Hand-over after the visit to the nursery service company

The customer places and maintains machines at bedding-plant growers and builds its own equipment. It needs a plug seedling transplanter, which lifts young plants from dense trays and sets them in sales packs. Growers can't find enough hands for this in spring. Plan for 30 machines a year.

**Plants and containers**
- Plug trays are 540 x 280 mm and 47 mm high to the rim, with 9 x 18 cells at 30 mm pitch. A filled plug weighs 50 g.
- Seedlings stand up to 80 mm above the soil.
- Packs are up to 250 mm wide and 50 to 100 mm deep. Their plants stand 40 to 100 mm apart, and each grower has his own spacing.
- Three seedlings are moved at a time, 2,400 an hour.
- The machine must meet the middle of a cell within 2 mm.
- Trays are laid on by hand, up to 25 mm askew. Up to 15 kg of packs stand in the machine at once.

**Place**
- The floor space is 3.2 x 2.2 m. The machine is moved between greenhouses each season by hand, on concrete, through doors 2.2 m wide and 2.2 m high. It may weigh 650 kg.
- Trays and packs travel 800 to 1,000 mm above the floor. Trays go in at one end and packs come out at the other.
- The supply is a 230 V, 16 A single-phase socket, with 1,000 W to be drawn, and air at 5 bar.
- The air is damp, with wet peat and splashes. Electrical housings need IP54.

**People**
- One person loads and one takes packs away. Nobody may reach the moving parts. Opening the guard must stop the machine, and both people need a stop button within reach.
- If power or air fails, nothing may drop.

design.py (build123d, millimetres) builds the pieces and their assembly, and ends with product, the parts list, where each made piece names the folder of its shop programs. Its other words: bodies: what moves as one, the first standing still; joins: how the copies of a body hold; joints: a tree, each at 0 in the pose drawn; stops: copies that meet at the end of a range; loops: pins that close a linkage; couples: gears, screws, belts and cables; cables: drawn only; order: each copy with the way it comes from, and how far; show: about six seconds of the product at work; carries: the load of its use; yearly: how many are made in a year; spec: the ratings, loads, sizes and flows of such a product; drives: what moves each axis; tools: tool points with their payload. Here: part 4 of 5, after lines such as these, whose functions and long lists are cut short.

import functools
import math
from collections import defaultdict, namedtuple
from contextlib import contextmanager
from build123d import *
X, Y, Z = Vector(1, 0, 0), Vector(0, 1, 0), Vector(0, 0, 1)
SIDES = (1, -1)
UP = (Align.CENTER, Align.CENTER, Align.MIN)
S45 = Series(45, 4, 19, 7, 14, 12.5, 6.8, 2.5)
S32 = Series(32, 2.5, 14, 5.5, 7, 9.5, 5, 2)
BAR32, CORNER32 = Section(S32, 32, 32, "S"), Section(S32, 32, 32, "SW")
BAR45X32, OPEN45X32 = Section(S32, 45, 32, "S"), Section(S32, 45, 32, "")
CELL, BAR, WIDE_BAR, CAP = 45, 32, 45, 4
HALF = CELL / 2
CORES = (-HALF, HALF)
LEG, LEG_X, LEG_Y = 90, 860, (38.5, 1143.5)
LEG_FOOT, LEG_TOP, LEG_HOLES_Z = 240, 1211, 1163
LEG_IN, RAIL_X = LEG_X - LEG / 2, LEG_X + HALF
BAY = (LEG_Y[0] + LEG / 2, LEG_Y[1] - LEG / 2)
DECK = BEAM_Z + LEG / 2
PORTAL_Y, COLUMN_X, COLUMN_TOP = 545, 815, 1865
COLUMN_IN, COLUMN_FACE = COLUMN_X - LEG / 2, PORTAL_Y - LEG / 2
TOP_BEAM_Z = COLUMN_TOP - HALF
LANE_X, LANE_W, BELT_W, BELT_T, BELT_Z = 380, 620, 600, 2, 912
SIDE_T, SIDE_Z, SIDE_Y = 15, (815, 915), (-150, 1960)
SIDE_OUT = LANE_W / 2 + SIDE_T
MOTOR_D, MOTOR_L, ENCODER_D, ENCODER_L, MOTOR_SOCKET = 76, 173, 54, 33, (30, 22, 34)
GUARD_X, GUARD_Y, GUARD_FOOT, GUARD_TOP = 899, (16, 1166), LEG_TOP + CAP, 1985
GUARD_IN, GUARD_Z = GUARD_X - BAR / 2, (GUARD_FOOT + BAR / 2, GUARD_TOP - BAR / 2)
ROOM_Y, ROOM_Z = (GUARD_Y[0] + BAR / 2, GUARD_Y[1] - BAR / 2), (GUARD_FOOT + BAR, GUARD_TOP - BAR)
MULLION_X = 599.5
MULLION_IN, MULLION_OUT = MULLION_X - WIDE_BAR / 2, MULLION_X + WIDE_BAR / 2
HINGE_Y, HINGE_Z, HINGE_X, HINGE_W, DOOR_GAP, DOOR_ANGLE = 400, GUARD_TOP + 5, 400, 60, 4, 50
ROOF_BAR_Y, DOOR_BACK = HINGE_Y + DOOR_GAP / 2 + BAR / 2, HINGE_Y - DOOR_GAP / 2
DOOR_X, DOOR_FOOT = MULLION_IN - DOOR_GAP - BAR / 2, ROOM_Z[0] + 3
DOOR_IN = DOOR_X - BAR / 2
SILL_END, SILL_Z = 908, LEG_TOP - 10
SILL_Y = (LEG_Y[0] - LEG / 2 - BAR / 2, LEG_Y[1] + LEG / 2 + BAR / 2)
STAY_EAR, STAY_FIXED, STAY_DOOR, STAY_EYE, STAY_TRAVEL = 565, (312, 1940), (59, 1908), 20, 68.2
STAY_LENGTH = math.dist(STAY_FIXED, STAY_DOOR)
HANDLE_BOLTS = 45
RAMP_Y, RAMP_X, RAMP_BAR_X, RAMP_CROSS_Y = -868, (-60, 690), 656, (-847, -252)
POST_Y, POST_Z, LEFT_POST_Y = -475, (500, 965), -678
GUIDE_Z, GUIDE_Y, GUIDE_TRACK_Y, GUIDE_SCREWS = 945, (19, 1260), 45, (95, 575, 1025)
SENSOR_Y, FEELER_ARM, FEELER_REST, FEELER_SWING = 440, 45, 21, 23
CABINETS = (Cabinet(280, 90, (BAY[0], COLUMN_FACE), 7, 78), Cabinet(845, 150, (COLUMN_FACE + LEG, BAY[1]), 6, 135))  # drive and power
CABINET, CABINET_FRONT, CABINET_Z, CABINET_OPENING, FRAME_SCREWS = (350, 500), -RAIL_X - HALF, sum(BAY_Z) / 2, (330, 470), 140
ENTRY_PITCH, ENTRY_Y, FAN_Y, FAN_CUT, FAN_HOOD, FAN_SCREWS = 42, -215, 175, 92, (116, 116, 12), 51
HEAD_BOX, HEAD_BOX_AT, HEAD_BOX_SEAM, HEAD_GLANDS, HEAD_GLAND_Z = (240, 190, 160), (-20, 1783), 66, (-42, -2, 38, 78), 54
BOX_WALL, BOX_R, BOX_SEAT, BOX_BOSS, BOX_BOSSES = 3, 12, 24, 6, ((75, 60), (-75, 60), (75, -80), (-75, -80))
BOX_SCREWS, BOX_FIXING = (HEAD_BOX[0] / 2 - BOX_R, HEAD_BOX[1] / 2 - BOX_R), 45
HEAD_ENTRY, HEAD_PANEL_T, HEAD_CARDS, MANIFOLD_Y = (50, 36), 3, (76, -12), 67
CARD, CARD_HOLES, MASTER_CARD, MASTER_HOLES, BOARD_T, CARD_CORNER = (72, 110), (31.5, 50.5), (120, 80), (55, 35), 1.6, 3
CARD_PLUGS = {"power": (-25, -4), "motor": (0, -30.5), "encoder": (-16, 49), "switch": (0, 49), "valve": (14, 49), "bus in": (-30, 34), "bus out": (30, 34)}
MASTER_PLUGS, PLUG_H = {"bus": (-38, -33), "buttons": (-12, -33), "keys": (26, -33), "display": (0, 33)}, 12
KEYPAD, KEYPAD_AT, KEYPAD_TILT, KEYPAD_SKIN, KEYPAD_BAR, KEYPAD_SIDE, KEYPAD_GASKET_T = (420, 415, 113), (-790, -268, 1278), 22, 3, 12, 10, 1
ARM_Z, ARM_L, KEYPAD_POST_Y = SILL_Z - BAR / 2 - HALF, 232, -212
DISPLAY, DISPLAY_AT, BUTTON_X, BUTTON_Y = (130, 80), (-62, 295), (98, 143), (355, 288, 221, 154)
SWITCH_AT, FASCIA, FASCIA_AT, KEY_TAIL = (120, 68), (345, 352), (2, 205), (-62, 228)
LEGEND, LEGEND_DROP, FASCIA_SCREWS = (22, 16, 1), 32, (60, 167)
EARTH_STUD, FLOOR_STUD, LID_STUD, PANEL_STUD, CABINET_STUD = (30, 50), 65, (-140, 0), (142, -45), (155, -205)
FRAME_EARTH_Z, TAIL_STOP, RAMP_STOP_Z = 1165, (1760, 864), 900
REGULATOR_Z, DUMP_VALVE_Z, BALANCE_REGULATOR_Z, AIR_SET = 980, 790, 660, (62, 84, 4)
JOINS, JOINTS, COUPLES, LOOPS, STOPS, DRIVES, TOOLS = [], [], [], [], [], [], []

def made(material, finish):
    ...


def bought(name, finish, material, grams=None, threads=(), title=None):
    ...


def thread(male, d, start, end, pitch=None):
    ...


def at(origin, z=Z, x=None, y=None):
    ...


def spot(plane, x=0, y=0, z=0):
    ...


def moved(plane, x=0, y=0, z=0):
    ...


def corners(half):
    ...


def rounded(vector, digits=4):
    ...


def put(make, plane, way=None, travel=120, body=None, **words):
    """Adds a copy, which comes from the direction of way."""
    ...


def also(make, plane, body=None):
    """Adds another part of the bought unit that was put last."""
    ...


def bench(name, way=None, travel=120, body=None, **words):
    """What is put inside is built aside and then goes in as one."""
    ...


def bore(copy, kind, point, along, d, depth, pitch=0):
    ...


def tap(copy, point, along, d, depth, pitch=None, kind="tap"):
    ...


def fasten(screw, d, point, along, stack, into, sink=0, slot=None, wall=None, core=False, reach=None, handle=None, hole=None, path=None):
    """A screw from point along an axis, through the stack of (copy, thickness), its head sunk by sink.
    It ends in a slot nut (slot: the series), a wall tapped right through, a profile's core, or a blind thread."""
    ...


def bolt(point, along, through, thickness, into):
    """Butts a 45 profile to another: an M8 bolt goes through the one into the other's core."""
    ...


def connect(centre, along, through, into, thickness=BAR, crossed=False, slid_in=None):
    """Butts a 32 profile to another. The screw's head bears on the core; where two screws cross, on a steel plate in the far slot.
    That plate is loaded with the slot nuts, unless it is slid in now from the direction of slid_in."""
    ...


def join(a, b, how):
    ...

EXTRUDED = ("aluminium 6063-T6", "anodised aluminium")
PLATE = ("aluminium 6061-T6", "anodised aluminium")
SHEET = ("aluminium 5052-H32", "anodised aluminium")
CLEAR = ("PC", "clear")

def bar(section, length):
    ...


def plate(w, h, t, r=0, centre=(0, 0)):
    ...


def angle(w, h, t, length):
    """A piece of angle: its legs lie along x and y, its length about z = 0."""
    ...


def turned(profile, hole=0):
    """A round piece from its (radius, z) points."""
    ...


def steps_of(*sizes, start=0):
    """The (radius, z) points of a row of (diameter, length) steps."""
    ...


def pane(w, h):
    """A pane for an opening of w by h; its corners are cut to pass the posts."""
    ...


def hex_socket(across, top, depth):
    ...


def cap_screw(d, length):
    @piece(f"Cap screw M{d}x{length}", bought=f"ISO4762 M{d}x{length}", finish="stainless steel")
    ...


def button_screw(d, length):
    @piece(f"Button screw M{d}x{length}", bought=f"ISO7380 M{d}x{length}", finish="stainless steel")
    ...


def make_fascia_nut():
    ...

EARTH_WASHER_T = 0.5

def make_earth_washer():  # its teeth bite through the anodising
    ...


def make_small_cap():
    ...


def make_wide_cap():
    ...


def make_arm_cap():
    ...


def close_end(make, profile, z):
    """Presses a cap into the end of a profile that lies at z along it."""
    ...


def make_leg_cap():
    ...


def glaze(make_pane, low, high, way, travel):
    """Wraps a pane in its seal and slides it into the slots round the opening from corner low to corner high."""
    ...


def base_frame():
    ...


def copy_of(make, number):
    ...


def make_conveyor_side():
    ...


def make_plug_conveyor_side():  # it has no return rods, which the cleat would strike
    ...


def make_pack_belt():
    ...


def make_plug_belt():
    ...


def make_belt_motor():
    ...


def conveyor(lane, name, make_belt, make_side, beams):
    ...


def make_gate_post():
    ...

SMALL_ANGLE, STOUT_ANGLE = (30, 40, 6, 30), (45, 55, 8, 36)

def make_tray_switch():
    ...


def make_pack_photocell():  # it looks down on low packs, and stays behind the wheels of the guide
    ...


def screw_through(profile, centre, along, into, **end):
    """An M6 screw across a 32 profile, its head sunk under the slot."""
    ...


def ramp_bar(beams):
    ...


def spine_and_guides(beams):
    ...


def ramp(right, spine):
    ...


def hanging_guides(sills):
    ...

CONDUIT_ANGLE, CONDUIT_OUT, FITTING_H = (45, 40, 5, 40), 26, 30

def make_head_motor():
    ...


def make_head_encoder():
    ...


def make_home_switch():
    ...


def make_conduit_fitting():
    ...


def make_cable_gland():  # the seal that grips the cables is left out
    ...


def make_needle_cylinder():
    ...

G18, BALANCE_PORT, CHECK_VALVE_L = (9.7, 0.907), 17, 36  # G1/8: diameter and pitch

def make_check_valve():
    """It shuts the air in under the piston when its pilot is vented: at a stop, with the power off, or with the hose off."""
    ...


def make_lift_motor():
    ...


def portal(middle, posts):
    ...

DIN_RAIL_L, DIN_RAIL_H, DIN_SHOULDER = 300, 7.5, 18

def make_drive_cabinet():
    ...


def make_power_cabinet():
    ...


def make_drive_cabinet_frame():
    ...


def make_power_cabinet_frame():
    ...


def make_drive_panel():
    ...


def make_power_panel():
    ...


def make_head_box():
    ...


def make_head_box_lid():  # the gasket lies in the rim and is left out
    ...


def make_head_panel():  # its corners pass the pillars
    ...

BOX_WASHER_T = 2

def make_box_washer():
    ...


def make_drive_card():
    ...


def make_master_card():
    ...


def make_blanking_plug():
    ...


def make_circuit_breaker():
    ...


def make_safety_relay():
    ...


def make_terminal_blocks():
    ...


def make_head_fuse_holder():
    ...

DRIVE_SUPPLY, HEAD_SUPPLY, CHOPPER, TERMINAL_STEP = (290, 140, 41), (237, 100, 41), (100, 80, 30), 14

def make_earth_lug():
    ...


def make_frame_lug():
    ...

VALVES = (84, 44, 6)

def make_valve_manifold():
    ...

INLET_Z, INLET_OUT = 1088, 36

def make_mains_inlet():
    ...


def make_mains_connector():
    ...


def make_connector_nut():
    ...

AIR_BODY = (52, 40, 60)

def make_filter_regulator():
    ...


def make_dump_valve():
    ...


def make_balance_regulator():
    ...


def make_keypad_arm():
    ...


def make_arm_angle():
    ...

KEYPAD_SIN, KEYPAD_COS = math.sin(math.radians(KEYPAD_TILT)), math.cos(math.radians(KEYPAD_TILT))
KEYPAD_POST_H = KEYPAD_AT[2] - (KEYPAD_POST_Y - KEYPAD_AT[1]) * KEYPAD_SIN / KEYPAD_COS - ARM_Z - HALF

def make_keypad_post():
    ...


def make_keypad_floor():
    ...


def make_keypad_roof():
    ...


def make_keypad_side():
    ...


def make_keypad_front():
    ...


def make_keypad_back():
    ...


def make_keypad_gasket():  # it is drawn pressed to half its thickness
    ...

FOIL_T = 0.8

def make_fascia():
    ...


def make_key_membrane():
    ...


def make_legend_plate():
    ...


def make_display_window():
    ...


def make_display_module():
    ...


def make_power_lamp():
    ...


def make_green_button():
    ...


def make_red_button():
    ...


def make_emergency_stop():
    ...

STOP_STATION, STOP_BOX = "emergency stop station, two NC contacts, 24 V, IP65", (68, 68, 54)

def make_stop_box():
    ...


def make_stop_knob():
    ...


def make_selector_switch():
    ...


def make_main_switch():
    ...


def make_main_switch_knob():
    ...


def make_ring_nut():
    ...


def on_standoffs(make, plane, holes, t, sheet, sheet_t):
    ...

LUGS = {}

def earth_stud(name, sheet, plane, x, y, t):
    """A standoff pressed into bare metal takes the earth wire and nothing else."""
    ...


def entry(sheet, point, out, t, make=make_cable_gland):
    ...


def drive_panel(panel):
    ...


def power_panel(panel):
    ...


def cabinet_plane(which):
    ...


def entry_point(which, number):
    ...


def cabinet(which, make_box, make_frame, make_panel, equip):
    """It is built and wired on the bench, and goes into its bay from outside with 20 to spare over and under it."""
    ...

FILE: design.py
def head_box(top):
    plane, floor = at((HEAD_BOX_AT[0], COLUMN_FACE, HEAD_BOX_AT[1]), -Y, X), BOX_WALL + BOX_BOSS
    box = put(make_head_box, plane, -Y, 60)
    for u in SIDES:
        washer = put(make_box_washer, moved(plane, u * BOX_FIXING, TOP_BEAM_Z - HEAD_BOX_AT[1], BOX_WALL), -Y, HEAD_BOX_SEAM + 5)
        fasten(button_screw, 6, spot(washer.plane, z=BOX_WASHER_T), Y, [(None, BOX_WASHER_T), (box, BOX_WALL)], top, slot=S45)
    with bench("head panel", -Y, HEAD_BOX_SEAM + 5):
        panel = put(make_head_panel, moved(plane, z=floor))
        for u in (-1, 0, 1):
            on_standoffs(make_drive_card, moved(panel.plane, u * HEAD_CARDS[0], HEAD_CARDS[1]), corners(CARD_HOLES), BOARD_T, panel, HEAD_PANEL_T)
        on_standoffs(make_valve_manifold, moved(panel.plane, 0, MANIFOLD_Y), [(-36, 0), (36, 0)], VALVES[2], panel, HEAD_PANEL_T)
    for x, y in BOX_BOSSES:
        fasten(button_screw, 4, spot(panel.plane, x, y, HEAD_PANEL_T), Y, [(panel, HEAD_PANEL_T)], box, reach=5)
    for u in SIDES:
        entry(box, spot(plane, u * HEAD_BOX[0] / 2, *HEAD_ENTRY), X * u, BOX_WALL)
    with bench("head box lid", -Y, 30):
        lid = put(make_head_box_lid, moved(plane, z=HEAD_BOX_SEAM))
        for x in HEAD_GLANDS:
            entry(lid, spot(plane, x, HEAD_GLAND_Z, HEAD_BOX[2]), -Y, BOX_WALL, make_blanking_plug if x == HEAD_GLANDS[-1] else make_conduit_fitting)
    for u, v in corners(BOX_SCREWS):
        fasten(cap_screw, 5, spot(lid.plane, u, v, BOX_SEAT), Y, [(lid, BOX_SEAT)], box, reach=11)


KEYPAD_FACE = at(KEYPAD_AT, Vector(0, -KEYPAD_COS, KEYPAD_SIN), X)
KEYPAD_ENTRIES = (-110, 20)


def keypad(leg):
    face, (width, height, depth) = KEYPAD_FACE, KEYPAD
    up, out, x = face.y_dir, face.z_dir, -LEG_X + HALF
    arm = put(make_keypad_arm, at((x, LEG_Y[0] - LEG / 2, ARM_Z), -Y), -Y, 20)
    bolt((x, BAY[0], ARM_Z), -Y, leg, LEG, arm)
    close_end(make_arm_cap, arm, ARM_L)
    brace, t = put(make_arm_angle, at(arm.plane.origin - Z * HALF, X, -Y), -Z, 20), STOUT_ANGLE[2]
    fasten(button_screw, 8, spot(brace.plane, 28, t), Z, [(brace, t)], arm, slot=S45)
    fasten(button_screw, 8, spot(brace.plane, t, 40), Y, [(brace, t)], leg, slot=S45)
    post = put(make_keypad_post, at((x, KEYPAD_POST_Y, ARM_Z + HALF), Z, Y), Z, 20)
    for v in SIDES:
        fasten(cap_screw, 8, (x, KEYPAD_POST_Y + 11 * v, ARM_Z - HALF), Z, [(arm, CELL)], post, sink=14, reach=19)
    floor = put(make_keypad_floor, at(spot(face, KEYPAD_SIDE - width / 2, KEYPAD_BAR / 2, -depth / 2), X, up), up, 20)
    for u in SIDES:
        fasten(cap_screw, 6, spot(post.plane, 0, 13 * u, KEYPAD_POST_H) + up * KEYPAD_BAR, -up, [(floor, KEYPAD_BAR)], post, reach=13)
    for u in KEYPAD_ENTRIES:
        fitting = put(make_cable_gland, at(spot(face, u, 0, -depth / 2), -up), -up, 14)
        tap(floor, fitting.plane.origin, up, 20, KEYPAD_BAR, 1.5)
    lug = LUGS["keypad floor"] = put(make_earth_lug, at(spot(face, FLOOR_STUD, KEYPAD_BAR, -depth / 2), up, X), up, 20)
    fasten(cap_screw, 5, spot(lug.plane, z=1), -up, [(lug, 1)], floor, wall=KEYPAD_BAR, reach=9)
    sides = {u: put(make_keypad_side, at(spot(face, u * (width - KEYPAD_SIDE) / 2, 0, -depth / 2), up, y=X * u), X * u, 20) for u in SIDES}
    roof = put(make_keypad_roof, moved(floor.plane, height - KEYPAD_BAR), up, 30)
    rails = ((floor, KEYPAD_BAR / 2), (roof, height - KEYPAD_BAR / 2))
    for u in SIDES:
        for rail, y in rails:
            for z in (12, depth - 12):
                washer = put(make_earth_washer, at(spot(face, u * width / 2, y, -z), X * u), X * u, 5)
                fasten(button_screw, 4, spot(washer.plane, z=EARTH_WASHER_T), -X * u, [(None, EARTH_WASHER_T), (sides[u], KEYPAD_SIDE)], rail, reach=10)
    with bench("keypad back", -out, 60):
        back = put(make_keypad_back, moved(face, z=-depth))
        on_standoffs(make_master_card, moved(back.plane, DISPLAY_AT[0], 180), corners(MASTER_HOLES), BOARD_T, back, KEYPAD_SKIN)
        earth_stud("keypad back", back, back.plane, FLOOR_STUD, EARTH_STUD[1], KEYPAD_SKIN)
        back_gasket = put(make_keypad_gasket, moved(back.plane, z=KEYPAD_SKIN), out, 20)
        join(back_gasket, back, "glue")
    with bench("keypad front", out, 70):
        front = put(make_keypad_front, moved(face, z=-KEYPAD_SKIN))
        join(put(make_display_module, moved(face, *DISPLAY_AT, -KEYPAD_SKIN - 10), -out, 10), front, "glue")  # display and fascia stick by their own elastic tape, drawn without thickness
        earth_stud("keypad front", front, at(spot(face, *EARTH_STUD), -out, X), 0, 0, KEYPAD_SKIN)
        front_gasket = put(make_keypad_gasket, moved(face, z=-KEYPAD_SKIN - KEYPAD_GASKET_T), -out, 20)
        join(front_gasket, front, "glue")
        fascia = put(make_fascia, face, out, 10)
        also(make_key_membrane, moved(face, z=FOIL_T))
        also(make_display_window, moved(face, *DISPLAY_AT, FOIL_T))
        join(fascia, front, "glue")
        for u, v in corners(FASCIA_SCREWS):
            point = spot(face, DISPLAY_AT[0] + u, FASCIA_AT[1] + v, FOIL_T)
            fasten(button_screw, 4, point, -out, [(fascia, FOIL_T), (front, KEYPAD_SKIN)], None, reach=4.5)
            put(make_fascia_nut, at(point - out * (FOIL_T + KEYPAD_SKIN), -out), -out, 8)
        for u in BUTTON_X:
            for y in BUTTON_Y:
                join(put(make_legend_plate, moved(face, u, y - LEGEND_DROP, FOIL_T), out, 5), fascia, "glue")
        rows = ((None, make_power_lamp), (make_green_button,) * 2, (make_red_button,) * 2, (make_emergency_stop, make_selector_switch))
        devices = [(make, u, y) for row, y in zip(rows, BUTTON_Y) for make, u in zip(row, BUTTON_X) if make]
        for make, u, y in [*devices, (make_main_switch, *SWITCH_AT)]:
            for sheet, z, t in ((fascia, FOIL_T, FOIL_T), (front, 0, KEYPAD_SKIN)):
                bore(sheet, "clear", spot(face, u, y, z), -out, 22.5, t)
            put(make, moved(face, u, y, FOIL_T), out, 55)
            if make is make_main_switch:
                also(make_main_switch_knob, moved(face, u, y, FOIL_T + 6))
            put(make_ring_nut, moved(face, u, y, -KEYPAD_SKIN - 6), -out, 50)
    # Screws all round press the gaskets; sealant fills the corner joints of the four walls
    edge = [(rail, 160 * u, y) for rail, y in rails for u in (-1, 0, 1)]
    edge += [(sides[u], u * (width - KEYPAD_SIDE) / 2, height / 2 + 130 * v) for u in SIDES for v in (-1, 0, 1)]
    for sheet, gasket, z, inward in ((back, back_gasket, -depth, out), (front, front_gasket, 0, -out)):
        for wall, u, y in edge:
            fasten(button_screw, 4, spot(face, u, y, z), inward, [(sheet, KEYPAD_SKIN), (gasket, KEYPAD_GASKET_T)], wall, reach=9)


REAR_FACE = LEG_Y[1] + LEG / 2


def supplies(front_leg, rear_legs):
    lug = LUGS["frame"] = put(make_frame_lug, at((-LEG_IN, LEG_Y[0] + HALF, FRAME_EARTH_Z), X, y=-Z), X, 20)
    fasten(button_screw, 8, spot(lug.plane, z=2), -X, [(lug, 2)], front_leg, slot=S45)
    inlet = put(make_mains_inlet, at((-LEG_IN, LEG_Y[0], INLET_Z), X, Y), X, 20)
    also(make_mains_connector, at(spot(inlet.plane, 0, -48, INLET_OUT), -Z))
    also(make_connector_nut, at(spot(inlet.plane, 0, -136, INLET_OUT), -Z))
    for u in CORES:
        fasten(cap_screw, 5, spot(inlet.plane, u, 38, 6), -X, [(inlet, 6)], front_leg, slot=S45)
    for make, z in ((make_filter_regulator, REGULATOR_Z), (make_dump_valve, DUMP_VALVE_Z), (make_balance_regulator, BALANCE_REGULATOR_Z)):
        unit = put(make, at((-LEG_X, REAR_FACE, z), Y, y=Z), Y, 20)
        for u in CORES:
            fasten(cap_screw, 5, spot(unit.plane, u, 33, AIR_SET[2]), -Y, [(unit, AIR_SET[2])], rear_legs[-1], slot=S45)
    outer_sides = ((-1, copy_of(make_plug_conveyor_side, 2)), (1, copy_of(make_conveyor_side, 1)))
    # Two for whoever loads the trays, and one for whoever takes the packs
    stations = [(at((side * (LANE_X + SIDE_OUT), *TAIL_STOP), X * side, y=Z), into, {"wall": SIDE_T, "reach": 12}) for side, into in outer_sides]
    stations.append((at((RAMP_BAR_X + BAR + 41, POST_Y - WIDE_BAR / 2, RAMP_STOP_Z), -Y, y=-X), copy_of(make_gate_post, 1), {"slot": S32}))
    for seat, into, end in stations:
        box = put(make_stop_box, seat, seat.z_dir, 20)
        also(make_stop_knob, moved(box.plane, z=STOP_BOX[2]))
        for u in CORES:
            fasten(cap_screw, 5, spot(box.plane, u, 41, 4), -seat.z_dir, [(box, 4)], into, **end)


# ---------------------------------------------------------------- guard and door

STAY = "gas spring 8/18, stroke 80, 400 N"  # the two hold the door open with its handle at 1850; shut, they push so near the hinge that its weight keeps it so, in the heat too
HINGE = "profile hinge 60 x 64"
STAY_ANGLE, HINGE_LEAF = (50, 32, 8, 60), (32, 5)
DOOR_CORNER, CORNER_WALL, CORNER_R, CORNER_SCREW = (56, 30), 7, 6, 42
DOOR_OPENING = DOOR_IN - BAR / 2


@made(*EXTRUDED)
def make_corner_post():
    return bar(CORNER32, GUARD_TOP - GUARD_FOOT)


@made(*EXTRUDED)
def make_front_bottom_rail():
    return bar(BAR32, 2 * GUARD_IN)


@made(*EXTRUDED)
def make_rear_bottom_rail():
    return bar(BAR32, 2 * GUARD_IN)


@made(*EXTRUDED)
def make_side_bottom_rail():
    return bar(OPEN45X32, ROOM_Y[1] - ROOM_Y[0])


@made(*EXTRUDED)
def make_mullion():
    return bar(BAR45X32, ROOM_Z[1] - ROOM_Z[0])


@made(*EXTRUDED)
def make_right_roof_bar():
    return bar(BAR45X32, ROOM_Y[1] - CAP)


@made(*EXTRUDED)
def make_left_roof_bar():
    return bar(BAR45X32, ROOM_Y[1] - CAP)


@made(*EXTRUDED)
def make_roof_cross_bar():
    return bar(BAR32, 2 * MULLION_IN)


@made(*EXTRUDED)
def make_roof_centre_bar():
    return bar(BAR32, ROOM_Y[1] - ROOF_BAR_Y - BAR / 2)


@made(*EXTRUDED)
def make_front_top_rail():
    return bar(CORNER32, GUARD_IN - MULLION_OUT)


@made(*EXTRUDED)
def make_side_top_rail():
    return bar(CORNER32, ROOM_Y[1] - ROOM_Y[0])


@made(*EXTRUDED)
def make_rear_top_rail():
    return bar(CORNER32, 2 * GUARD_IN)

@made(*EXTRUDED)
def make_sill():
    return bar(BAR32, 2 * SILL_END)


SILL_ANGLE = (40, 30, 6, 60)


@made(*EXTRUDED)
def make_sill_angle():  # it takes the screw in the middle of the sill
    return angle(*SILL_ANGLE)


@made(*CLEAR)
def make_front_pane():
    return pane(GUARD_IN - MULLION_OUT, ROOM_Z[1] - ROOM_Z[0])


@made(*CLEAR)
def make_side_pane():
    return pane(ROOM_Y[1] - ROOM_Y[0], ROOM_Z[1] - GUARD_FOOT - WIDE_BAR)


@made(*CLEAR)
def make_rear_pane():
    return pane(GUARD_IN - WIDE_BAR / 2, ROOM_Z[1] - ROOM_Z[0])


@made(*CLEAR)
def make_roof_side_pane():
    return pane(GUARD_IN - MULLION_OUT, ROOM_Y[1] - ROOM_Y[0])


@made(*CLEAR)
def make_roof_pane():
    return pane(MULLION_IN - BAR / 2, ROOM_Y[1] - ROOF_BAR_Y - BAR / 2)


@made(*CLEAR)
def make_door_pane():
    return pane(DOOR_OPENING, ROOM_Z[1] - DOOR_FOOT - BAR)


@made(*CLEAR)
def make_door_roof_pane():
    return pane(DOOR_OPENING, DOOR_BACK - BAR - ROOM_Y[0])


@made(*EXTRUDED)
def make_right_stile():
    return bar(CORNER32, GUARD_TOP - DOOR_FOOT)


@made(*EXTRUDED)
def make_left_stile():
    return bar(CORNER32, GUARD_TOP - DOOR_FOOT)


@made(*EXTRUDED)
def make_door_bottom_rail():
    return bar(BAR32, 2 * DOOR_IN)


@made(*EXTRUDED)
def make_door_top_rail():
    return bar(CORNER32, 2 * DOOR_IN)


@made(*EXTRUDED)
def make_door_rear_rail():
    return bar(CORNER32, 2 * DOOR_X + BAR)


@made(*EXTRUDED)
def make_door_mullion():
    return bar(BAR32, ROOM_Z[1] - DOOR_FOOT - BAR)


@made(*EXTRUDED)
def make_door_centre_bar():
    return bar(BAR32, DOOR_BACK - BAR - ROOM_Y[0])


@made(*EXTRUDED)
def make_door_arm():
    return bar(CORNER32, DOOR_BACK - BAR - ROOM_Y[0])


@bought("bridge handle 90 centres", "#23262a plastic", "PA6", 45)
def make_door_handle():
    with BuildPart() as part:
        with BuildSketch(Plane.XZ) as sketch:
            Rectangle(2 * HANDLE_BOLTS + 22, 40, align=(Align.CENTER, Align.MIN))
            fillet(sketch.vertices().group_by(Axis.Y)[-1], 12)
            RectangleRounded(2 * HANDLE_BOLTS - 20, 56, 7, mode=Mode.SUBTRACT)
        extrude(amount=11, both=True)
    return part.part


def hinge_leaf(side, knuckles):
    length, t = HINGE_LEAF
    with BuildPart() as part:
        with Locations((side * (length + t + 0.5) / 2, -t / 2, 0)):
            Box(length - t - 0.5, t, HINGE_W)
        for z in knuckles:
            with Locations((0, 0, z)):
                Cylinder(t, HINGE_W / 3 - 0.1)
                with Locations((side * t, -t / 2, 0)):
                    Box(2 * t, t, HINGE_W / 3 - 0.1)
    return part.part


@bought(HINGE, "#23262a paint", "zinc")
def make_fixed_hinge_leaf():
    with BuildPart() as part:
        add(hinge_leaf(1, (-HINGE_W / 3, HINGE_W / 3)))
        Cylinder(2.5, HINGE_W - 2)
    return part.part


@bought(HINGE, "#23262a paint", "zinc")
def make_door_hinge_leaf():
    with BuildPart() as part:
        add(hinge_leaf(-1, (0,)))
        Cylinder(2.55, HINGE_W, mode=Mode.SUBTRACT)
    return part.part


def stay_end(stem):
    with BuildPart() as part:
        add(stem)
        Cylinder(9, STAY_EYE, rotation=(0, 90, 0))
        Cylinder(4.05, STAY_EYE, rotation=(0, 90, 0), mode=Mode.SUBTRACT)
    return part.part


@bought(STAY, "#23262a paint", "steel", 170)
def make_stay_tube():
    with BuildPart() as part:
        add(stay_end(turned(steps_of((9, 18), (18, 165)))))
        with Locations((0, 0, 25)):
            Cylinder(4.05, 200, align=UP, mode=Mode.SUBTRACT)
    return part.part


@bought(STAY, "chrome", "steel", 100)
def make_stay_rod():
    return stay_end(turned(steps_of((8, STAY_LENGTH - 35))))


@bought("shoulder screw 8 x 20, M6 x 8, with a thread lock patch", "steel", "steel", 12, [thread(True, 6, (0, 0, 0), (0, 0, -8))])
def make_stay_pin():
    with BuildPart() as part:
        add(turned(steps_of((6, 8), (8, STAY_EYE + 0.2), (13, 5), start=-8)))
        add(hex_socket(4, STAY_EYE + 5.2, 3), mode=Mode.SUBTRACT)
    return part.part


@made(*EXTRUDED)
def make_roof_stay_angle():
    return angle(*STAY_ANGLE)


@made(*PLATE)
def make_door_corner():
    """It ties the stile to the arm, and its web takes the pin of the stay."""
    size, t = DOOR_CORNER
    with BuildPart() as part:
        add(plate(size, size, t, 2, (size / 2, size / 2)))
        with BuildSketch(Plane.XY.offset(STAY_ANGLE[2])):
            with Locations((CORNER_WALL, CORNER_WALL)):
                RectangleRounded(2 * size, 2 * size, CORNER_R, align=(Align.MIN, Align.MIN))
        extrude(amount=t, mode=Mode.SUBTRACT)
    return part.part


DOOR_STOP, DOOR_SWITCH, DOOR_SWITCH_X, DOOR_SWITCH_SCREWS = (30, 56, 3), (88, 25, 13), 330, (39, 3)  # the switch lies 4 from its magnet


@made(*SHEET)
def make_door_stop():
    return plate(*DOOR_STOP, 3, (0, DOOR_STOP[1] / 2 - 14))


@bought("coded magnetic door switch 88 x 25, sure to 7 mm, two contacts, 24 V", "#c02a30 plastic", "PA6", 40)
def make_door_switch():
    return plate(*DOOR_SWITCH, 2, (0, DOOR_SWITCH_SCREWS[1]))


@bought("coded magnet for the door switch", "#c02a30 plastic", "PA6", 30)
def make_door_magnet():
    return plate(*DOOR_SWITCH, 2, (0, -DOOR_SWITCH_SCREWS[1]))


def corner_bar(make, origin, along, slots, way=None, travel=20):
    """Puts a corner profile with its two slots facing those two ways."""
    a, b = slots
    return put(make, at(origin, along, a if a.cross(b).dot(along) > 0 else b), way, travel)


def guard_roof():
    z = GUARD_Z[1]
    cross = put(make_roof_cross_bar, at((-MULLION_IN, ROOF_BAR_Y, z), X, y=-Z))
    centre = put(make_roof_centre_bar, at((0, ROOF_BAR_Y + BAR / 2, z), Y, y=-Z), Y, 20)
    connect((0, ROOF_BAR_Y, z), Y, cross, centre)
    roof_bars, fronts, rails = {}, {}, {}
    for side, make in zip(SIDES, (make_right_roof_bar, make_left_roof_bar)):
        out = X * side
        roof_bars[side] = put(make, at((side * MULLION_X, CAP, z), Y, y=-Z), out, 20)
        close_end(make_wide_cap, roof_bars[side], 0)
        connect((side * MULLION_X, ROOF_BAR_Y, z), -out, roof_bars[side], cross, WIDE_BAR)
        fronts[side] = corner_bar(make_front_top_rail, (side * MULLION_OUT, GUARD_Y[0], z), out, (Y, -Z), out)
        connect((side * MULLION_X, GUARD_Y[0], z), out, roof_bars[side], fronts[side], WIDE_BAR, crossed=True)
        glaze(make_roof_side_pane, (side * MULLION_OUT, ROOM_Y[0], z), (side * GUARD_IN, ROOM_Y[1], z), out, 300)
        rails[side] = corner_bar(make_side_top_rail, (side * GUARD_X, ROOM_Y[0], z), Y, (-out, -Z), out)
        glaze(make_roof_pane, (side * BAR / 2, ROOF_BAR_Y + BAR / 2, z), (side * MULLION_IN, ROOM_Y[1], z), Y, 800)
    rear = corner_bar(make_rear_top_rail, (-GUARD_IN, GUARD_Y[1], z), X, (-Y, -Z), Y)
    for x, into in ((0, centre), (MULLION_X, roof_bars[1]), (-MULLION_X, roof_bars[-1])):
        connect((x, GUARD_Y[1], z), -Y, rear, into, crossed=not x)
    return cross, roof_bars, fronts, rails, rear


def guard(legs):
    low, high = GUARD_Z
    bottoms, mullions, posts, sills = [], {}, {}, []
    for end, make, xs in ((1, make_front_bottom_rail, (MULLION_X, -MULLION_X)), (-1, make_rear_bottom_rail, (0,))):
        y, inward = GUARD_Y[end < 0], Y * end
        caps = {side: put(make_leg_cap, at((side * LEG_X, LEG_Y[end < 0], LEG_TOP), Z, X * side if side == end else -inward), Z, 20) for side in SIDES}
        bottoms.append(put(make, at((-GUARD_IN, y, low), X, y=inward), Z, 20))
        for side in SIDES:
            fasten(button_screw, 8, (side * (LEG_X - HALF), y, ROOM_Z[0]), -Z, [(bottoms[-1], BAR), (caps[side], CAP)], legs[end < 0][side], sink=14, core=True)
            posts[side, end] = corner_bar(make_corner_post, (side * GUARD_X, y, GUARD_FOOT), Z, (-X * side, inward), X * side)
            connect((side * GUARD_X, y, low), -X * side, posts[side, end], bottoms[-1], crossed=True)
        for x in xs:
            mullions[x] = put(make_mullion, at((x, y, ROOM_Z[0]), Z, y=inward), Z, 20)
            connect((x, y, low), Z, bottoms[-1], mullions[x])
    for side in SIDES:
        x = side * GUARD_X
        rail = put(make_side_bottom_rail, at((x, ROOM_Y[0], GUARD_FOOT + WIDE_BAR / 2), Y, Z), X * side, 40)
        for end in SIDES:
            connect((x, GUARD_Y[end < 0], rail.plane.origin.Z), Y * end, posts[side, end], rail, crossed=True)
        glaze(make_front_pane, (side * MULLION_OUT, GUARD_Y[0], ROOM_Z[0]), (side * GUARD_IN, GUARD_Y[0], ROOM_Z[1]), Z, 780)
        glaze(make_side_pane, (x, ROOM_Y[0], GUARD_FOOT + WIDE_BAR), (x, ROOM_Y[1], ROOM_Z[1]), Z, 780)
        glaze(make_rear_pane, (side * WIDE_BAR / 2, GUARD_Y[1], ROOM_Z[0]), (side * GUARD_IN, GUARD_Y[1], ROOM_Z[1]), Z, 780)
    with bench("roof", Z, 60):
        cross, roof_bars, fronts, rails, rear = guard_roof()
    connect((0, GUARD_Y[1], high), -Z, rear, mullions[0], crossed=True)
    for side in SIDES:
        connect((side * MULLION_X, GUARD_Y[0], high), -Z, roof_bars[side], mullions[side * MULLION_X], crossed=True)
        for end, across in ((1, fronts[side]), (-1, rear)):
            centre = (side * GUARD_X, GUARD_Y[end < 0], high)
            connect(centre, -X * side, posts[side, end], across, crossed=True, slid_in=Z)
            connect(centre, Y * end, posts[side, end], rails[side], crossed=True, slid_in=Z)
    for end, rail in zip(SIDES, bottoms):
        inward, t = Y * end, SILL_ANGLE[2]
        seat = put(make_sill_angle, at(Vector(0, SILL_Y[end < 0], GUARD_FOOT) + inward * (BAR / 2), -X * end, inward), -Z, 40)
        for u in SIDES:
            fasten(button_screw, 6, (20 * u, GUARD_Y[end < 0], GUARD_FOOT - t), Z, [(seat, t)], rail, slot=S32, path=[[0, 0, -50], [0, -100 * end, 0]])
        sills.append(put(make_sill, at((-SILL_END, SILL_Y[end < 0], SILL_Z), X, y=Y * end), -Y * end, 40))
        for side in SIDES:
            close_end(make_small_cap, sills[-1], SILL_END * (1 + side))
            fasten(cap_screw, 6, (side * (LEG_X - HALF), SILL_Y[end < 0] - end * BAR / 2, SILL_Z), Y * end, [(sills[-1], BAR)], legs[end < 0][side], sink=13, slot=S45)
        screw_through(sills[-1], (0, SILL_Y[end < 0], SILL_Z), inward, seat, wall=t)
    return bottoms[0], cross, roof_bars, sills


def door(threshold, cross, roof_bars):
    y, low, high = GUARD_Y[0], DOOR_FOOT + BAR / 2, GUARD_Z[1]
    stops = []
    for side in SIDES:
        stops.append(put(make_door_stop, at((side * (DOOR_IN - 60), ROOM_Y[0], GUARD_Z[0]), Y, y=Z), Y, 20))
        fasten(button_screw, 5, spot(stops[-1].plane, z=DOOR_STOP[2]), -Y, [(stops[-1], DOOR_STOP[2])], threshold, slot=S32)

    def switch_part(make, z, rail):
        part = put(make, at((DOOR_SWITCH_X, ROOM_Y[0], z), Y, y=Z), Y, 20)
        for u in SIDES:
            fasten(cap_screw, 4, spot(part.plane, DOOR_SWITCH_SCREWS[0] * u, 0, DOOR_SWITCH[2]), -Y, [(part, DOOR_SWITCH[2])], rail, slot=S32)

    switch_part(make_door_switch, GUARD_Z[0], threshold)
    stiles, arms, ears = {}, {}, {}
    with bench("door", -Y, 450, "door"):
        top = corner_bar(make_door_top_rail, (-DOOR_IN, y, high), X, (Y, -Z))
        mullion = put(make_door_mullion, at((0, y, DOOR_FOOT + BAR), Z, y=Y), -Z, 20)
        connect((0, y, high), -Z, top, mullion, crossed=True)
        centre = put(make_door_centre_bar, at((0, ROOM_Y[0], high), Y, y=-Z), Y, 20)
        connect((0, y, high), Y, top, centre, crossed=True)
        bottom = put(make_door_bottom_rail, at((-DOOR_IN, y, low), X, y=Y), -Z, 20)
        connect((0, y, low), Z, bottom, mullion)
        rear = corner_bar(make_door_rear_rail, (-DOOR_X - BAR / 2, DOOR_BACK - BAR / 2, high), X, (-Y, -Z), Y)
        connect((0, DOOR_BACK - BAR / 2, high), -Y, rear, centre)
        for side, make_stile in ((1, make_right_stile), (-1, make_left_stile)):
            out, x = X * side, side * DOOR_X
            glaze(make_door_pane, (side * BAR / 2, y, DOOR_FOOT + BAR), (side * DOOR_IN, y, ROOM_Z[1]), out, 560)
            glaze(make_door_roof_pane, (side * BAR / 2, ROOM_Y[0], high), (side * DOOR_IN, DOOR_BACK - BAR, high), out, 560)
            stiles[side] = corner_bar(make_stile, (x, y, DOOR_FOOT), Z, (-out, Y), out)
            arms[side] = corner_bar(make_door_arm, (x, ROOM_Y[0], high), Y, (-out, -Z), out)
            connect((x, y, low), -out, stiles[side], bottom)
            connect((x, y, high), -out, stiles[side], top, crossed=True)
            connect((x, y, high), Y, stiles[side], arms[side], crossed=True)
            connect((x, DOOR_BACK - BAR / 2, high), -Y, rear, arms[side])
            ears[side] = corner_bar(make_door_corner, (side * (STAY_EAR + STAY_ANGLE[2]), ROOM_Y[0], ROOM_Z[1]), -out, (Y, -Z), out, 40)
            for profile, along, off in ((stiles[side], -Z, Y), (arms[side], Y, -Z)):
                fasten(button_screw, 6, Vector(x, ROOM_Y[0], ROOM_Z[1]) + along * CORNER_SCREW + off * CORNER_WALL, -off, [(ears[side], CORNER_WALL)], profile, slot=S32)
        handle = put(make_door_handle, at((0, 0, low), -Y), -Y, 20)
        for u in SIDES:
            fasten(cap_screw, 6, (u * HANDLE_BOLTS, ROOM_Y[0], low), -Y, [(bottom, BAR)], handle, sink=13)
        switch_part(make_door_magnet, low, bottom)
    for side, name in zip(SIDES, ("right stay", "left stay")):
        out, knuckle = X * side, at((side * HINGE_X, HINGE_Y, HINGE_Z), X, Y)
        under_sill = [[-side * 150, 0, 0], [0, 0, -800], [0, -500, 0]]
        round_the_ear = [[0, 0, -45], [-side * 185, 0, 0], [0, 0, -765], [0, -500, 0]]
        fixed = put(make_fixed_hinge_leaf, knuckle, Z, 20)
        leaf = also(make_door_hinge_leaf, knuckle, "door")
        for into, rail, v in ((fixed, cross, ROOF_BAR_Y), (leaf, rear, DOOR_BACK - BAR / 2)):
            for u in SIDES:
                fasten(cap_screw, 5, (side * HINGE_X + 18 * u, v, ROOM_Z[1]), Z, [(rail, BAR)], into, sink=12, wall=HINGE_LEAF[1])
        ear = put(make_roof_stay_angle, at((side * STAY_EAR, STAY_FIXED[0], ROOM_Z[1]), Y * side, out), path=under_sill)
        for v in SIDES:
            fasten(button_screw, 6, (side * MULLION_X, STAY_FIXED[0] + 20 * v, ROOM_Z[1] - STAY_ANGLE[2]), Z, [(ear, STAY_ANGLE[2])], roof_bars[side], slot=S32, path=round_the_ear)
        a, b = (Vector(side * (STAY_EAR - STAY_EYE / 2 - 0.1), *p) for p in (STAY_FIXED, STAY_DOOR))
        line = (b - a).normalized()
        put(make_stay_tube, at(a, line, X), body=f"{name} tube", path=under_sill)
        also(make_stay_rod, at(b, -line, X), f"{name} rod")
        for holder, p in ((ear, STAY_FIXED), (ears[side], STAY_DOOR)):
            pin = put(make_stay_pin, at((side * STAY_EAR, *p), -out), body=holder.body, path=under_sill)
            tap(holder, pin.plane.origin, out, 6, STAY_ANGLE[2])
        JOINTS.append({"name": f"{name} swing", "type": "hinge", "on": "frame", "moves": f"{name} tube", "at": a, "axis": [-1, 0, 0]})
        JOINTS.append({"name": name, "type": "slide", "on": f"{name} tube", "moves": f"{name} rod", "at": b, "axis": rounded(line, 6), "range": [0, STAY_TRAVEL]})  # the shut door leaves 12 of its stroke unused
        LOOPS.append({"between": [f"{name} rod", "door"], "at": b, "axis": [1, 0, 0]})
    JOINTS.append({"name": "door", "type": "hinge", "on": "frame", "moves": "door", "at": [0, HINGE_Y, HINGE_Z], "axis": [-1, 0, 0], "range": [0, DOOR_ANGLE]})
    STOPS.append({"joint": "door", "at": 0, "between": [bottom, stops[0]]})


# ---------------------------------------------------------------- the whole, in the order of assembly


def lay_out():
    legs, beams, posts = base_frame()
    right = ramp_bar(beams)
    conveyor(-1, "plug belt", make_plug_belt, make_plug_conveyor_side, beams)
    conveyor(1, "pack belt", make_pack_belt, make_conveyor_side, beams)
    spine = spine_and_guides(beams)
    ramp(right, spine)
    head_box(portal(beams[1], posts))
    keypad(legs[0][-1])
    supplies(legs[0][-1], legs[1])
    cabinet(0, make_drive_cabinet, make_drive_cabinet_frame, make_drive_panel, drive_panel)
    cabinet(1, make_power_cabinet, make_power_cabinet_frame, make_power_panel, power_panel)
    threshold, cross, roof_bars, sills = guard(legs)
    door(threshold, cross, roof_bars)
    hanging_guides(sills)


lay_out()

# ---------------------------------------------------------------- cables and air lines

CABLES, BLACK, GREY, AIR = [], "black rubber", "#8c9092 plastic", "#26282a plastic"
CONDUIT_D, CONDUIT_SEAT, BEND = 20, 8, 4  # bends in diameters
EARTH, BUS_CORES = "#9ab81c plastic", ("red plastic", BLACK, "white plastic", "blue plastic")  # 24 V, 0 V and the RS-485 pair
TRUNK_X, LANE_PITCH, AIR_X, RISER_Y, OVER_PORTAL = -660, 9, -765, PORTAL_Y + LEG / 2 + 10, COLUMN_TOP + CAP + 16
ENTRY_Z = CABINET_Z + ENTRY_Y
PAIR = ("red plastic", BLACK)


def cable(d, finish, points):
    CABLES.append({"d": d, "finish": finish, "through": [[body, rounded(p, 1), rounded(way, 3)] for body, p, way in points]})


def bends(d, *corners, body="frame"):
    """The points of a cable that runs from corner to corner and takes each in a bend."""
    corners = [Vector(c) for c in corners]
    ways = [(b - a).normalized() for a, b in zip(corners, corners[1:])]
    points = [(body, corners[0], ways[0])]
    for corner, before, after in zip(corners[1:], ways, ways[1:]):
        back = BEND * d * math.tan(math.radians(before.get_angle(after)) / 2)
        points += [(body, corner - before * back, before), (body, corner + after * back, after)]
    return [*points, (body, corners[-1], ways[-1])]


def lay(d, finish, *corners):
    cable(d, finish, bends(d, *corners))


def beside(points, offset):
    """The points of a lead that keeps its place in a conduit."""
    for body, point, way in points:
        offset = (offset - way * offset.dot(way)).normalized() * offset.length
        yield body, point + offset, way


def on(make, number, x=0, y=0, z=0):
    return spot(copy_of(make, number).plane, x, y, z)


def card_plug(number, name):
    return on(make_drive_card, number, *CARD_PLUGS[name], PLUG_H)


def lug_tail(name):
    return spot(LUGS[name].plane, 0, 14, 1)


def terminal(make, number, x, y):
    """A clamp on the upper or the lower shoulder of a device on a DIN rail."""
    size = make.blank().bounding_box().max
    return on(make, number, x, y * (size.Y + 22.5) / 2, size.Z - DIN_SHOULDER)


def end_terminal(make, size, end, y):
    return on(make, 1, end * (size[0] - TERMINAL_STEP) / 2, y, size[2] - TERMINAL_STEP)


def wiring_x(which):
    """The plane in which that cabinet's wires run."""
    return spot(cabinet_plane(which), z=CABINETS[which].wiring).X


def in_cabinet(which, point):
    return [point, Vector(wiring_x(which), point.Y, point.Z)]


def from_cabinet(which, start, fitting, lane, dy=0, dz=0):
    """From a terminal through one of the fittings to a lane of the loom under the plug belt."""
    _, y, z = entry_point(which, fitting) + Vector(0, dy, dz)
    return [*in_cabinet(which, start), (wiring_x(which), y, z), (TRUNK_X + LANE_PITCH * lane, y, z)]


def along_loom(start, y):
    x, _, z = start[-1]
    return [*start, (x, y, z)]


def up_column(start, lane):
    """On up the back of the left column and onto the top beam."""
    x, y = -COLUMN_X + LANE_PITCH * lane - 40, COLUMN_FACE + 7 * lane + 10
    return [*along_loom(start, RISER_Y), (x, RISER_Y, start[-1][2]), (x, RISER_Y, OVER_PORTAL), (x + 70, y, OVER_PORTAL)], y


SOCKET_Y, SOCKET_Z = MOTOR_D / 2 + 9, MOTOR_L - 2 - MOTOR_SOCKET[2]


def belt_cables():
    for number, (side, card, fitting) in enumerate(((-1, 6, 0), (1, 5, 1)), 1):
        x, y, z = on(make_belt_motor, number)
        for d, name, dz, end in ((7, "motor", -3.5, [(x, y + SOCKET_Y, z - 30), (x, y + SOCKET_Y, z + SOCKET_Z)]),
                                 (5, "encoder", 3.5, [(x - 22, y + 52, z - 30), (x - 22, y + 52, z + 229), (x - 12, y + 10, z + 229), (x - 12, y + 10, z + MOTOR_L + ENCODER_L)])):
            start, behind = from_cabinet(0, card_plug(card, name), fitting, fitting - (d < 6), dz=dz), BAY[0] + 30 + 2 * dz
            if side < 0:
                way = [*along_loom(start, end[0][1]), (*end[0][:2], ENTRY_Z + dz), *end[1:]]
            else:
                way = [*along_loom(start, behind), (x + 4 * d, behind, ENTRY_Z + dz), (x + 4 * d, behind, DECK + d), (x + 4 * d, -15, DECK + d), *end]
            lay(d, GREY, *way)


def sensor_cables():
    for side, card, make, tail in ((-1, 6, make_tray_switch, (0, 18, 12)), (1, 5, make_pack_photocell, (0, 13, 16))):
        start, end, y = from_cabinet(0, card_plug(card, "switch"), 2, 2 + (side > 0), 3 * side, -3), on(make, 1, *tail), SENSOR_Y + 45 + 3 * side
        lay(4, BLACK, *along_loom(start, y), (side * 36, y, ENTRY_Z - 3), (side * 36, y, DECK + 60), (0, y, GUIDE_Z - 40), (0, y, end.Z), (end.X, y, end.Z), end)
    start, end = from_cabinet(0, card_plug(4, "switch"), 2, 4, -3, 3), on(make_home_switch, 4, z=44)
    lay(4, BLACK, *along_loom(start, RISER_Y), (end.X, RISER_Y, ENTRY_Z + 3), (end.X, RISER_Y, end.Z), end)
    for side in SIDES:
        start, end = from_cabinet(1, terminal(make_safety_relay, 1, 3 * side, -1), 3, 10 + (side > 0), 4.7 * side), on(make_stop_box, 1 + (side > 0), -side * STOP_BOX[0] / 2, 0, 30)
        x, y = side * (LEG_IN - 45), BAY[1] - 20 + 5 * side
        lay(4, BLACK, *along_loom(start, y), (x, y, ENTRY_Z), (x, y, end.Z), (x, end.Y - 100, end.Z), end - Y * 40, end)
    # The ramp's stop button is in series with the one on the pack belt
    start, end, x = on(make_stop_box, 2, -STOP_BOX[0] / 2, 12, 30), on(make_stop_box, 3, -STOP_BOX[0] / 2, 0, 30), LANE_X + SIDE_OUT + 40
    lay(4, BLACK, start, start - Y * 40, (x, start.Y - 100, start.Z), (x, -30, start.Z), (x, -30, DECK - 30), (end.X, end.Y, DECK - 30), end)
    end = on(make_door_switch, 1, DOOR_SWITCH[0] / 2, 0, 10)
    start = from_cabinet(1, terminal(make_safety_relay, 1, -8, -1), 3, 5, dz=3)
    lay(4, BLACK, *along_loom(start, BAY[0] + 12), (-LEG_IN + 12, BAY[0] + 12, ENTRY_Z + 3), (-LEG_IN + 12, BAY[0] + 12, end.Z), (-LEG_IN + 12, end.Y, end.Z), end)
    for lane, source, end in ((-1, terminal(make_terminal_blocks, 3, -18, -1), on(make_filter_regulator, 1, -AIR_BODY[0] / 2, 10, 52)),
                              (1, terminal(make_safety_relay, 1, 8, 1), on(make_dump_valve, 1, -11, 0, 76))):
        start = from_cabinet(1, source, 5, lane, dz=3 * lane)
        lay(4, BLACK, *along_loom(start, end.Y), (AIR_X + 20, end.Y, start[-1][2]), (AIR_X + 20, end.Y, end.Z), end)


def portal_cables():
    x, y, z = on(make_lift_motor, 1)
    for d, name, lane, end in ((7, "motor", 4, [(x, y - 45, z + SOCKET_Y), (x, y - SOCKET_Z, z + SOCKET_Y)]),
                               (5, "encoder", 5, [(x - 105, y - 8, z), (x - 105, y - 235, z), (x, y - 235, z), (x, y - MOTOR_L - ENCODER_L, z)])):
        way, top = up_column(from_cabinet(0, card_plug(4, name), 3, lane + 1, dz=3.5 if d < 6 else -3.5), lane)
        lay(d, GREY, *way, (end[0][0], top, OVER_PORTAL), (end[0][0], end[0][1] - 25, OVER_PORTAL), *end)
    box = copy_of(make_head_box, 1).plane
    feeds = [(6, terminal(make_head_fuse_holder, k, 0, 1), card_plug(k, "power")) for k in (1, 2, 3)] + [(4, card_plug(4, "bus out"), card_plug(1, "bus in"))]
    for lane, ((d, source, plug), (u, v)) in enumerate(zip(feeds, corners((3, 3))), 6):
        way, top = up_column(from_cabinet(0, source, 4, lane + 1, u, v), lane)
        gland = spot(box, -HEAD_BOX[0] / 2, HEAD_ENTRY[0] + u, HEAD_ENTRY[1] + v)
        inside = [gland + X * 40, gland + X * 40 - Y * 70, (plug.X, gland.Y - 70, plug.Z), plug]
        lay(d, BLACK, *way, (gland.X - 190, top, OVER_PORTAL), (gland.X - 150, gland.Y, OVER_PORTAL), gland - X * 75, *inside)


def air_lines():
    def port(make, y, z):
        return on(make, 1, -AIR_BODY[0] / 2, y, z)

    def to_portal(start, lane):
        x, z = AIR_X + 10 * (lane % 4), ENTRY_Z - 55 + 9 * (lane % 4)
        return up_column([start, (x, start.Y, start.Z), *([(x, start.Y, z)] if start.Z - z > 60 else []), (TRUNK_X + LANE_PITCH * lane, start.Y - 120, z)], lane)

    hose = on(make_filter_regulator, 1, AIR_BODY[0] / 2, 0, 36)
    lay(8, "white plastic", hose, hose - X * 60, (hose.X - 60, hose.Y, 4), (hose.X - 60, hose.Y + 600, 4))
    for d, z, make, out in ((8, 38, make_dump_valve, 40), (6, 12, make_balance_regulator, 30)):
        a, b = port(make_filter_regulator, -8, z), port(make, 12, z)
        lay(d, AIR, a, a + X * out, b + X * out, b)
    box = copy_of(make_head_box, 1).plane
    way, top = to_portal(port(make_dump_valve, -10, 38), 10)
    gland = spot(box, HEAD_BOX[0] / 2, *HEAD_ENTRY)
    supply, exhaust = gland - Z * 3.2, gland + Z * 4.2
    loop = [(150, top - gland.Y, OVER_PORTAL - gland.Z), (150, -40, OVER_PORTAL - gland.Z), (150, -60, -125), (75, -20, -125), (75, 0, 0)]
    manifold = HEAD_BOX_AT[0] + 29
    lay(8, AIR, *way, *(supply + p for p in loop), (manifold, supply.Y, supply.Z))
    lay(6, AIR, (manifold, exhaust.Y, exhaust.Z), exhaust + X * 27)  # it ends in a silencer outside the box
    for number, side in enumerate(SIDES, 1):
        lane = 2 * (side > 0)
        feed, pilot = on(make_check_valve, number, 0, 22, 14), on(make_check_valve, number, z=CHECK_VALVE_L)
        for d, k, start, aside, end in ((6, 1, port(make_balance_regulator, -10, 39 + 11 * side), Vector(-35 * side, 0, 110), [feed + Z * 55, feed]),
                                        (4, 0, port(make_dump_valve, -12 + 3 * side, 24), Vector(-45 * side, -35, 60), [pilot - Y * 35, pilot])):
            way, top = to_portal(start, lane + k)
            drop = end[-1] + aside
            way = [*way, (drop.X, top, OVER_PORTAL)] if side > 0 else way[:-1]
            lay(d, AIR, *way, (drop.X, drop.Y, OVER_PORTAL), drop, *end)


# Each loop is 70 longer than its head needs at the far end of the beam with the lift down
CONDUIT_LOOPS = (((-440, 175, 1720), (-0.43, -0.55, -0.72), (-635, 265, 1520), (0.07, 1, 0.06)),
                 ((-280, 220, 1630), (-0.22, 0.64, -0.74), (80, 310, 1515), (0.9, 0.41, 0.13)),
                 ((40, 195, 1670), (-0.05, 0.42, -0.91), (570, 380, 1520), (0.88, -0.44, -0.16)))


def head_cables():
    for k, (fixed, fixed_way, moving, moving_way) in enumerate(CONDUIT_LOOPS):
        head, number = f"head {k + 1}", k + 1
        gland, fitting = Vector(HEAD_BOX_AT[0] + HEAD_GLANDS[k], COLUMN_FACE - HEAD_BOX[2], HEAD_BOX_AT[1] + HEAD_GLAND_Z), on(make_conduit_fitting, number)
        conduit = [("frame", gland - Y * CONDUIT_SEAT, -Y), ("frame", gland - Y * FITTING_H, -Y), ("frame", Vector(fixed), Vector(fixed_way).normalized()),
                   (head, Vector(moving), Vector(moving_way).normalized()), (head, fitting + Z * FITTING_H, -Z), (head, fitting + Z * CONDUIT_SEAT, -Z)]
        cable(CONDUIT_D, "#6d7275 plastic", conduit)
        ports = [on(make_needle_cylinder, number, 0, -24, z) for z in (9, 81)]
        valves = [on(make_valve_manifold, 1, 20 * (k - 1), y, 48) for y in (-10, 10)]
        motor, encoder, switch = on(make_head_motor, number, 0, -20, -70), on(make_head_encoder, number, 0, -19, 8), on(make_home_switch, number, z=44)
        leads = [(4, BLACK, card_plug(number, "motor"), [motor + Z * 20, motor]), (3, BLACK, card_plug(number, "encoder"), [encoder + Z * 22, encoder]),
                 (3, BLACK, card_plug(number, "switch"), [switch + Vector(0, -20, 76), switch - Y * 20, switch])]
        leads += [(4, AIR, valve, [(port.X, port.Y - 38, fitting.Z - 29), port - Y * 38, port]) for valve, port in zip(valves, ports)]
        for n, (d, finish, source, end) in enumerate(leads):
            inside = list(beside(conduit, Vector(4.4, 0, 0).rotate(Axis.Y, 360 * n / len(leads))))
            mouth, drop = inside[0][1], inside[-1][1]
            cable(d, finish, [*bends(d, source, (source.X, gland.Y + 75, source.Z), mouth + Y * 45, mouth), *inside[1:-1], *bends(d, drop, drop - Z * 37, *end, body=head)])
        plug, coil = card_plug(number, "valve"), on(make_valve_manifold, 1, 20 * (k - 1), -18, 48)
        lay(2, BLACK, plug, plug - Y * 55, coil - Y * 20, coil)
    for source, sink, inward in ((1, 2, -Y), (2, 3, -Y), (6, 5, -X), (5, 4, -X)):
        for pin, finish in enumerate(BUS_CORES):
            along = copy_of(make_drive_card, source).plane.y_dir * (2.5 * (pin - 1.5))
            a, b = card_plug(source, "bus out") + along, card_plug(sink, "bus in") + along
            lay(1.6, finish, a, a + inward * 40, b + inward * 40, b)


def keypad_cables():
    face, depth = KEYPAD_FACE, KEYPAD[2] / 2

    def master(name):
        return on(make_master_card, 1, *MASTER_PLUGS[name], PLUG_H)

    def out_of_keypad(start, u, x, swing, forward=0):
        drop = spot(face, u, -130, forward - depth)
        return [*along_loom(start, -70), (x, -110, ENTRY_Z + 90), (x - 30, -180 - swing, 940), drop]

    def behind(point):
        u, v, _ = face.to_local_coords(point)
        return spot(face, u, v, -depth - 10)

    mains, signals = KEYPAD_ENTRIES[1], KEYPAD_ENTRIES[0]
    for side, source in ((1, terminal(make_terminal_blocks, 3, 15, -1)), (-1, terminal(make_circuit_breaker, 1, 0, 1))):
        start, u = from_cabinet(1, source, 2, -2, dz=3.7 * side), mains + 3.7 * side
        lay(7, BLACK, *out_of_keypad(start, u, -810 + 9 * side, 40), spot(face, u, SWITCH_AT[1], -depth), on(make_main_switch, 1, -10, 0, 4 * side - 42))
    start = from_cabinet(1, terminal(make_safety_relay, 1, 8, -1), 3, -3, dz=-3)
    lay(5, BLACK, *out_of_keypad(start, signals + 3, -850, 20), spot(face, signals + 3, 60, -depth), spot(face, 30, BUTTON_Y[3], -depth), on(make_emergency_stop, 1, -10, 0, -45))
    start = from_cabinet(0, terminal(make_terminal_blocks, 1, 15, -1), 2, 11, 3, 3)
    lay(5, BLACK, *out_of_keypad(start, signals - 3, -880, 0), spot(face, signals - 3, 60, -depth), behind(master("bus")), master("bus"))
    reset = terminal(make_safety_relay, 1, 0, 1), on(make_green_button, 2, -5, 0, -50)
    air_low = terminal(make_terminal_blocks, 3, -18, 1), master("buttons")
    for side, (source, end) in zip(SIDES, (reset, air_low)):
        aside = -4.7 * side
        start = from_cabinet(1, source, 5, 12 + (side > 0), aside)
        lay(4, BLACK, *out_of_keypad(start, signals, -880 + 15 * side, 20 - 10 * side, aside), spot(face, signals, 60, aside - depth), behind(end), end)
    for name in ("keypad front", "keypad back", "keypad floor"):  # to the earth core of the mains cable, which ends on a terminal at the switch
        lay(3, EARTH, lug_tail(name), lug_tail(name) + LUGS[name].plane.z_dir * 28, on(make_main_switch, 1, -10, 6, -42))
    tail, display = spot(face, *KEY_TAIL, FOIL_T), on(make_display_module, 1, 0, -30)
    for d, name, end in ((1, "keys", tail), (2, "display", display)):
        lay(d, GREY, master(name), behind(master(name)), behind(end), end)
    for make, number in ((make_power_lamp, 1), (make_green_button, 1), (make_green_button, 2), (make_red_button, 1), (make_red_button, 2), (make_selector_switch, 1)):
        end = on(make, number, z=-50)
        lay(3, BLACK, master("buttons"), behind(master("buttons")), behind(end), end)
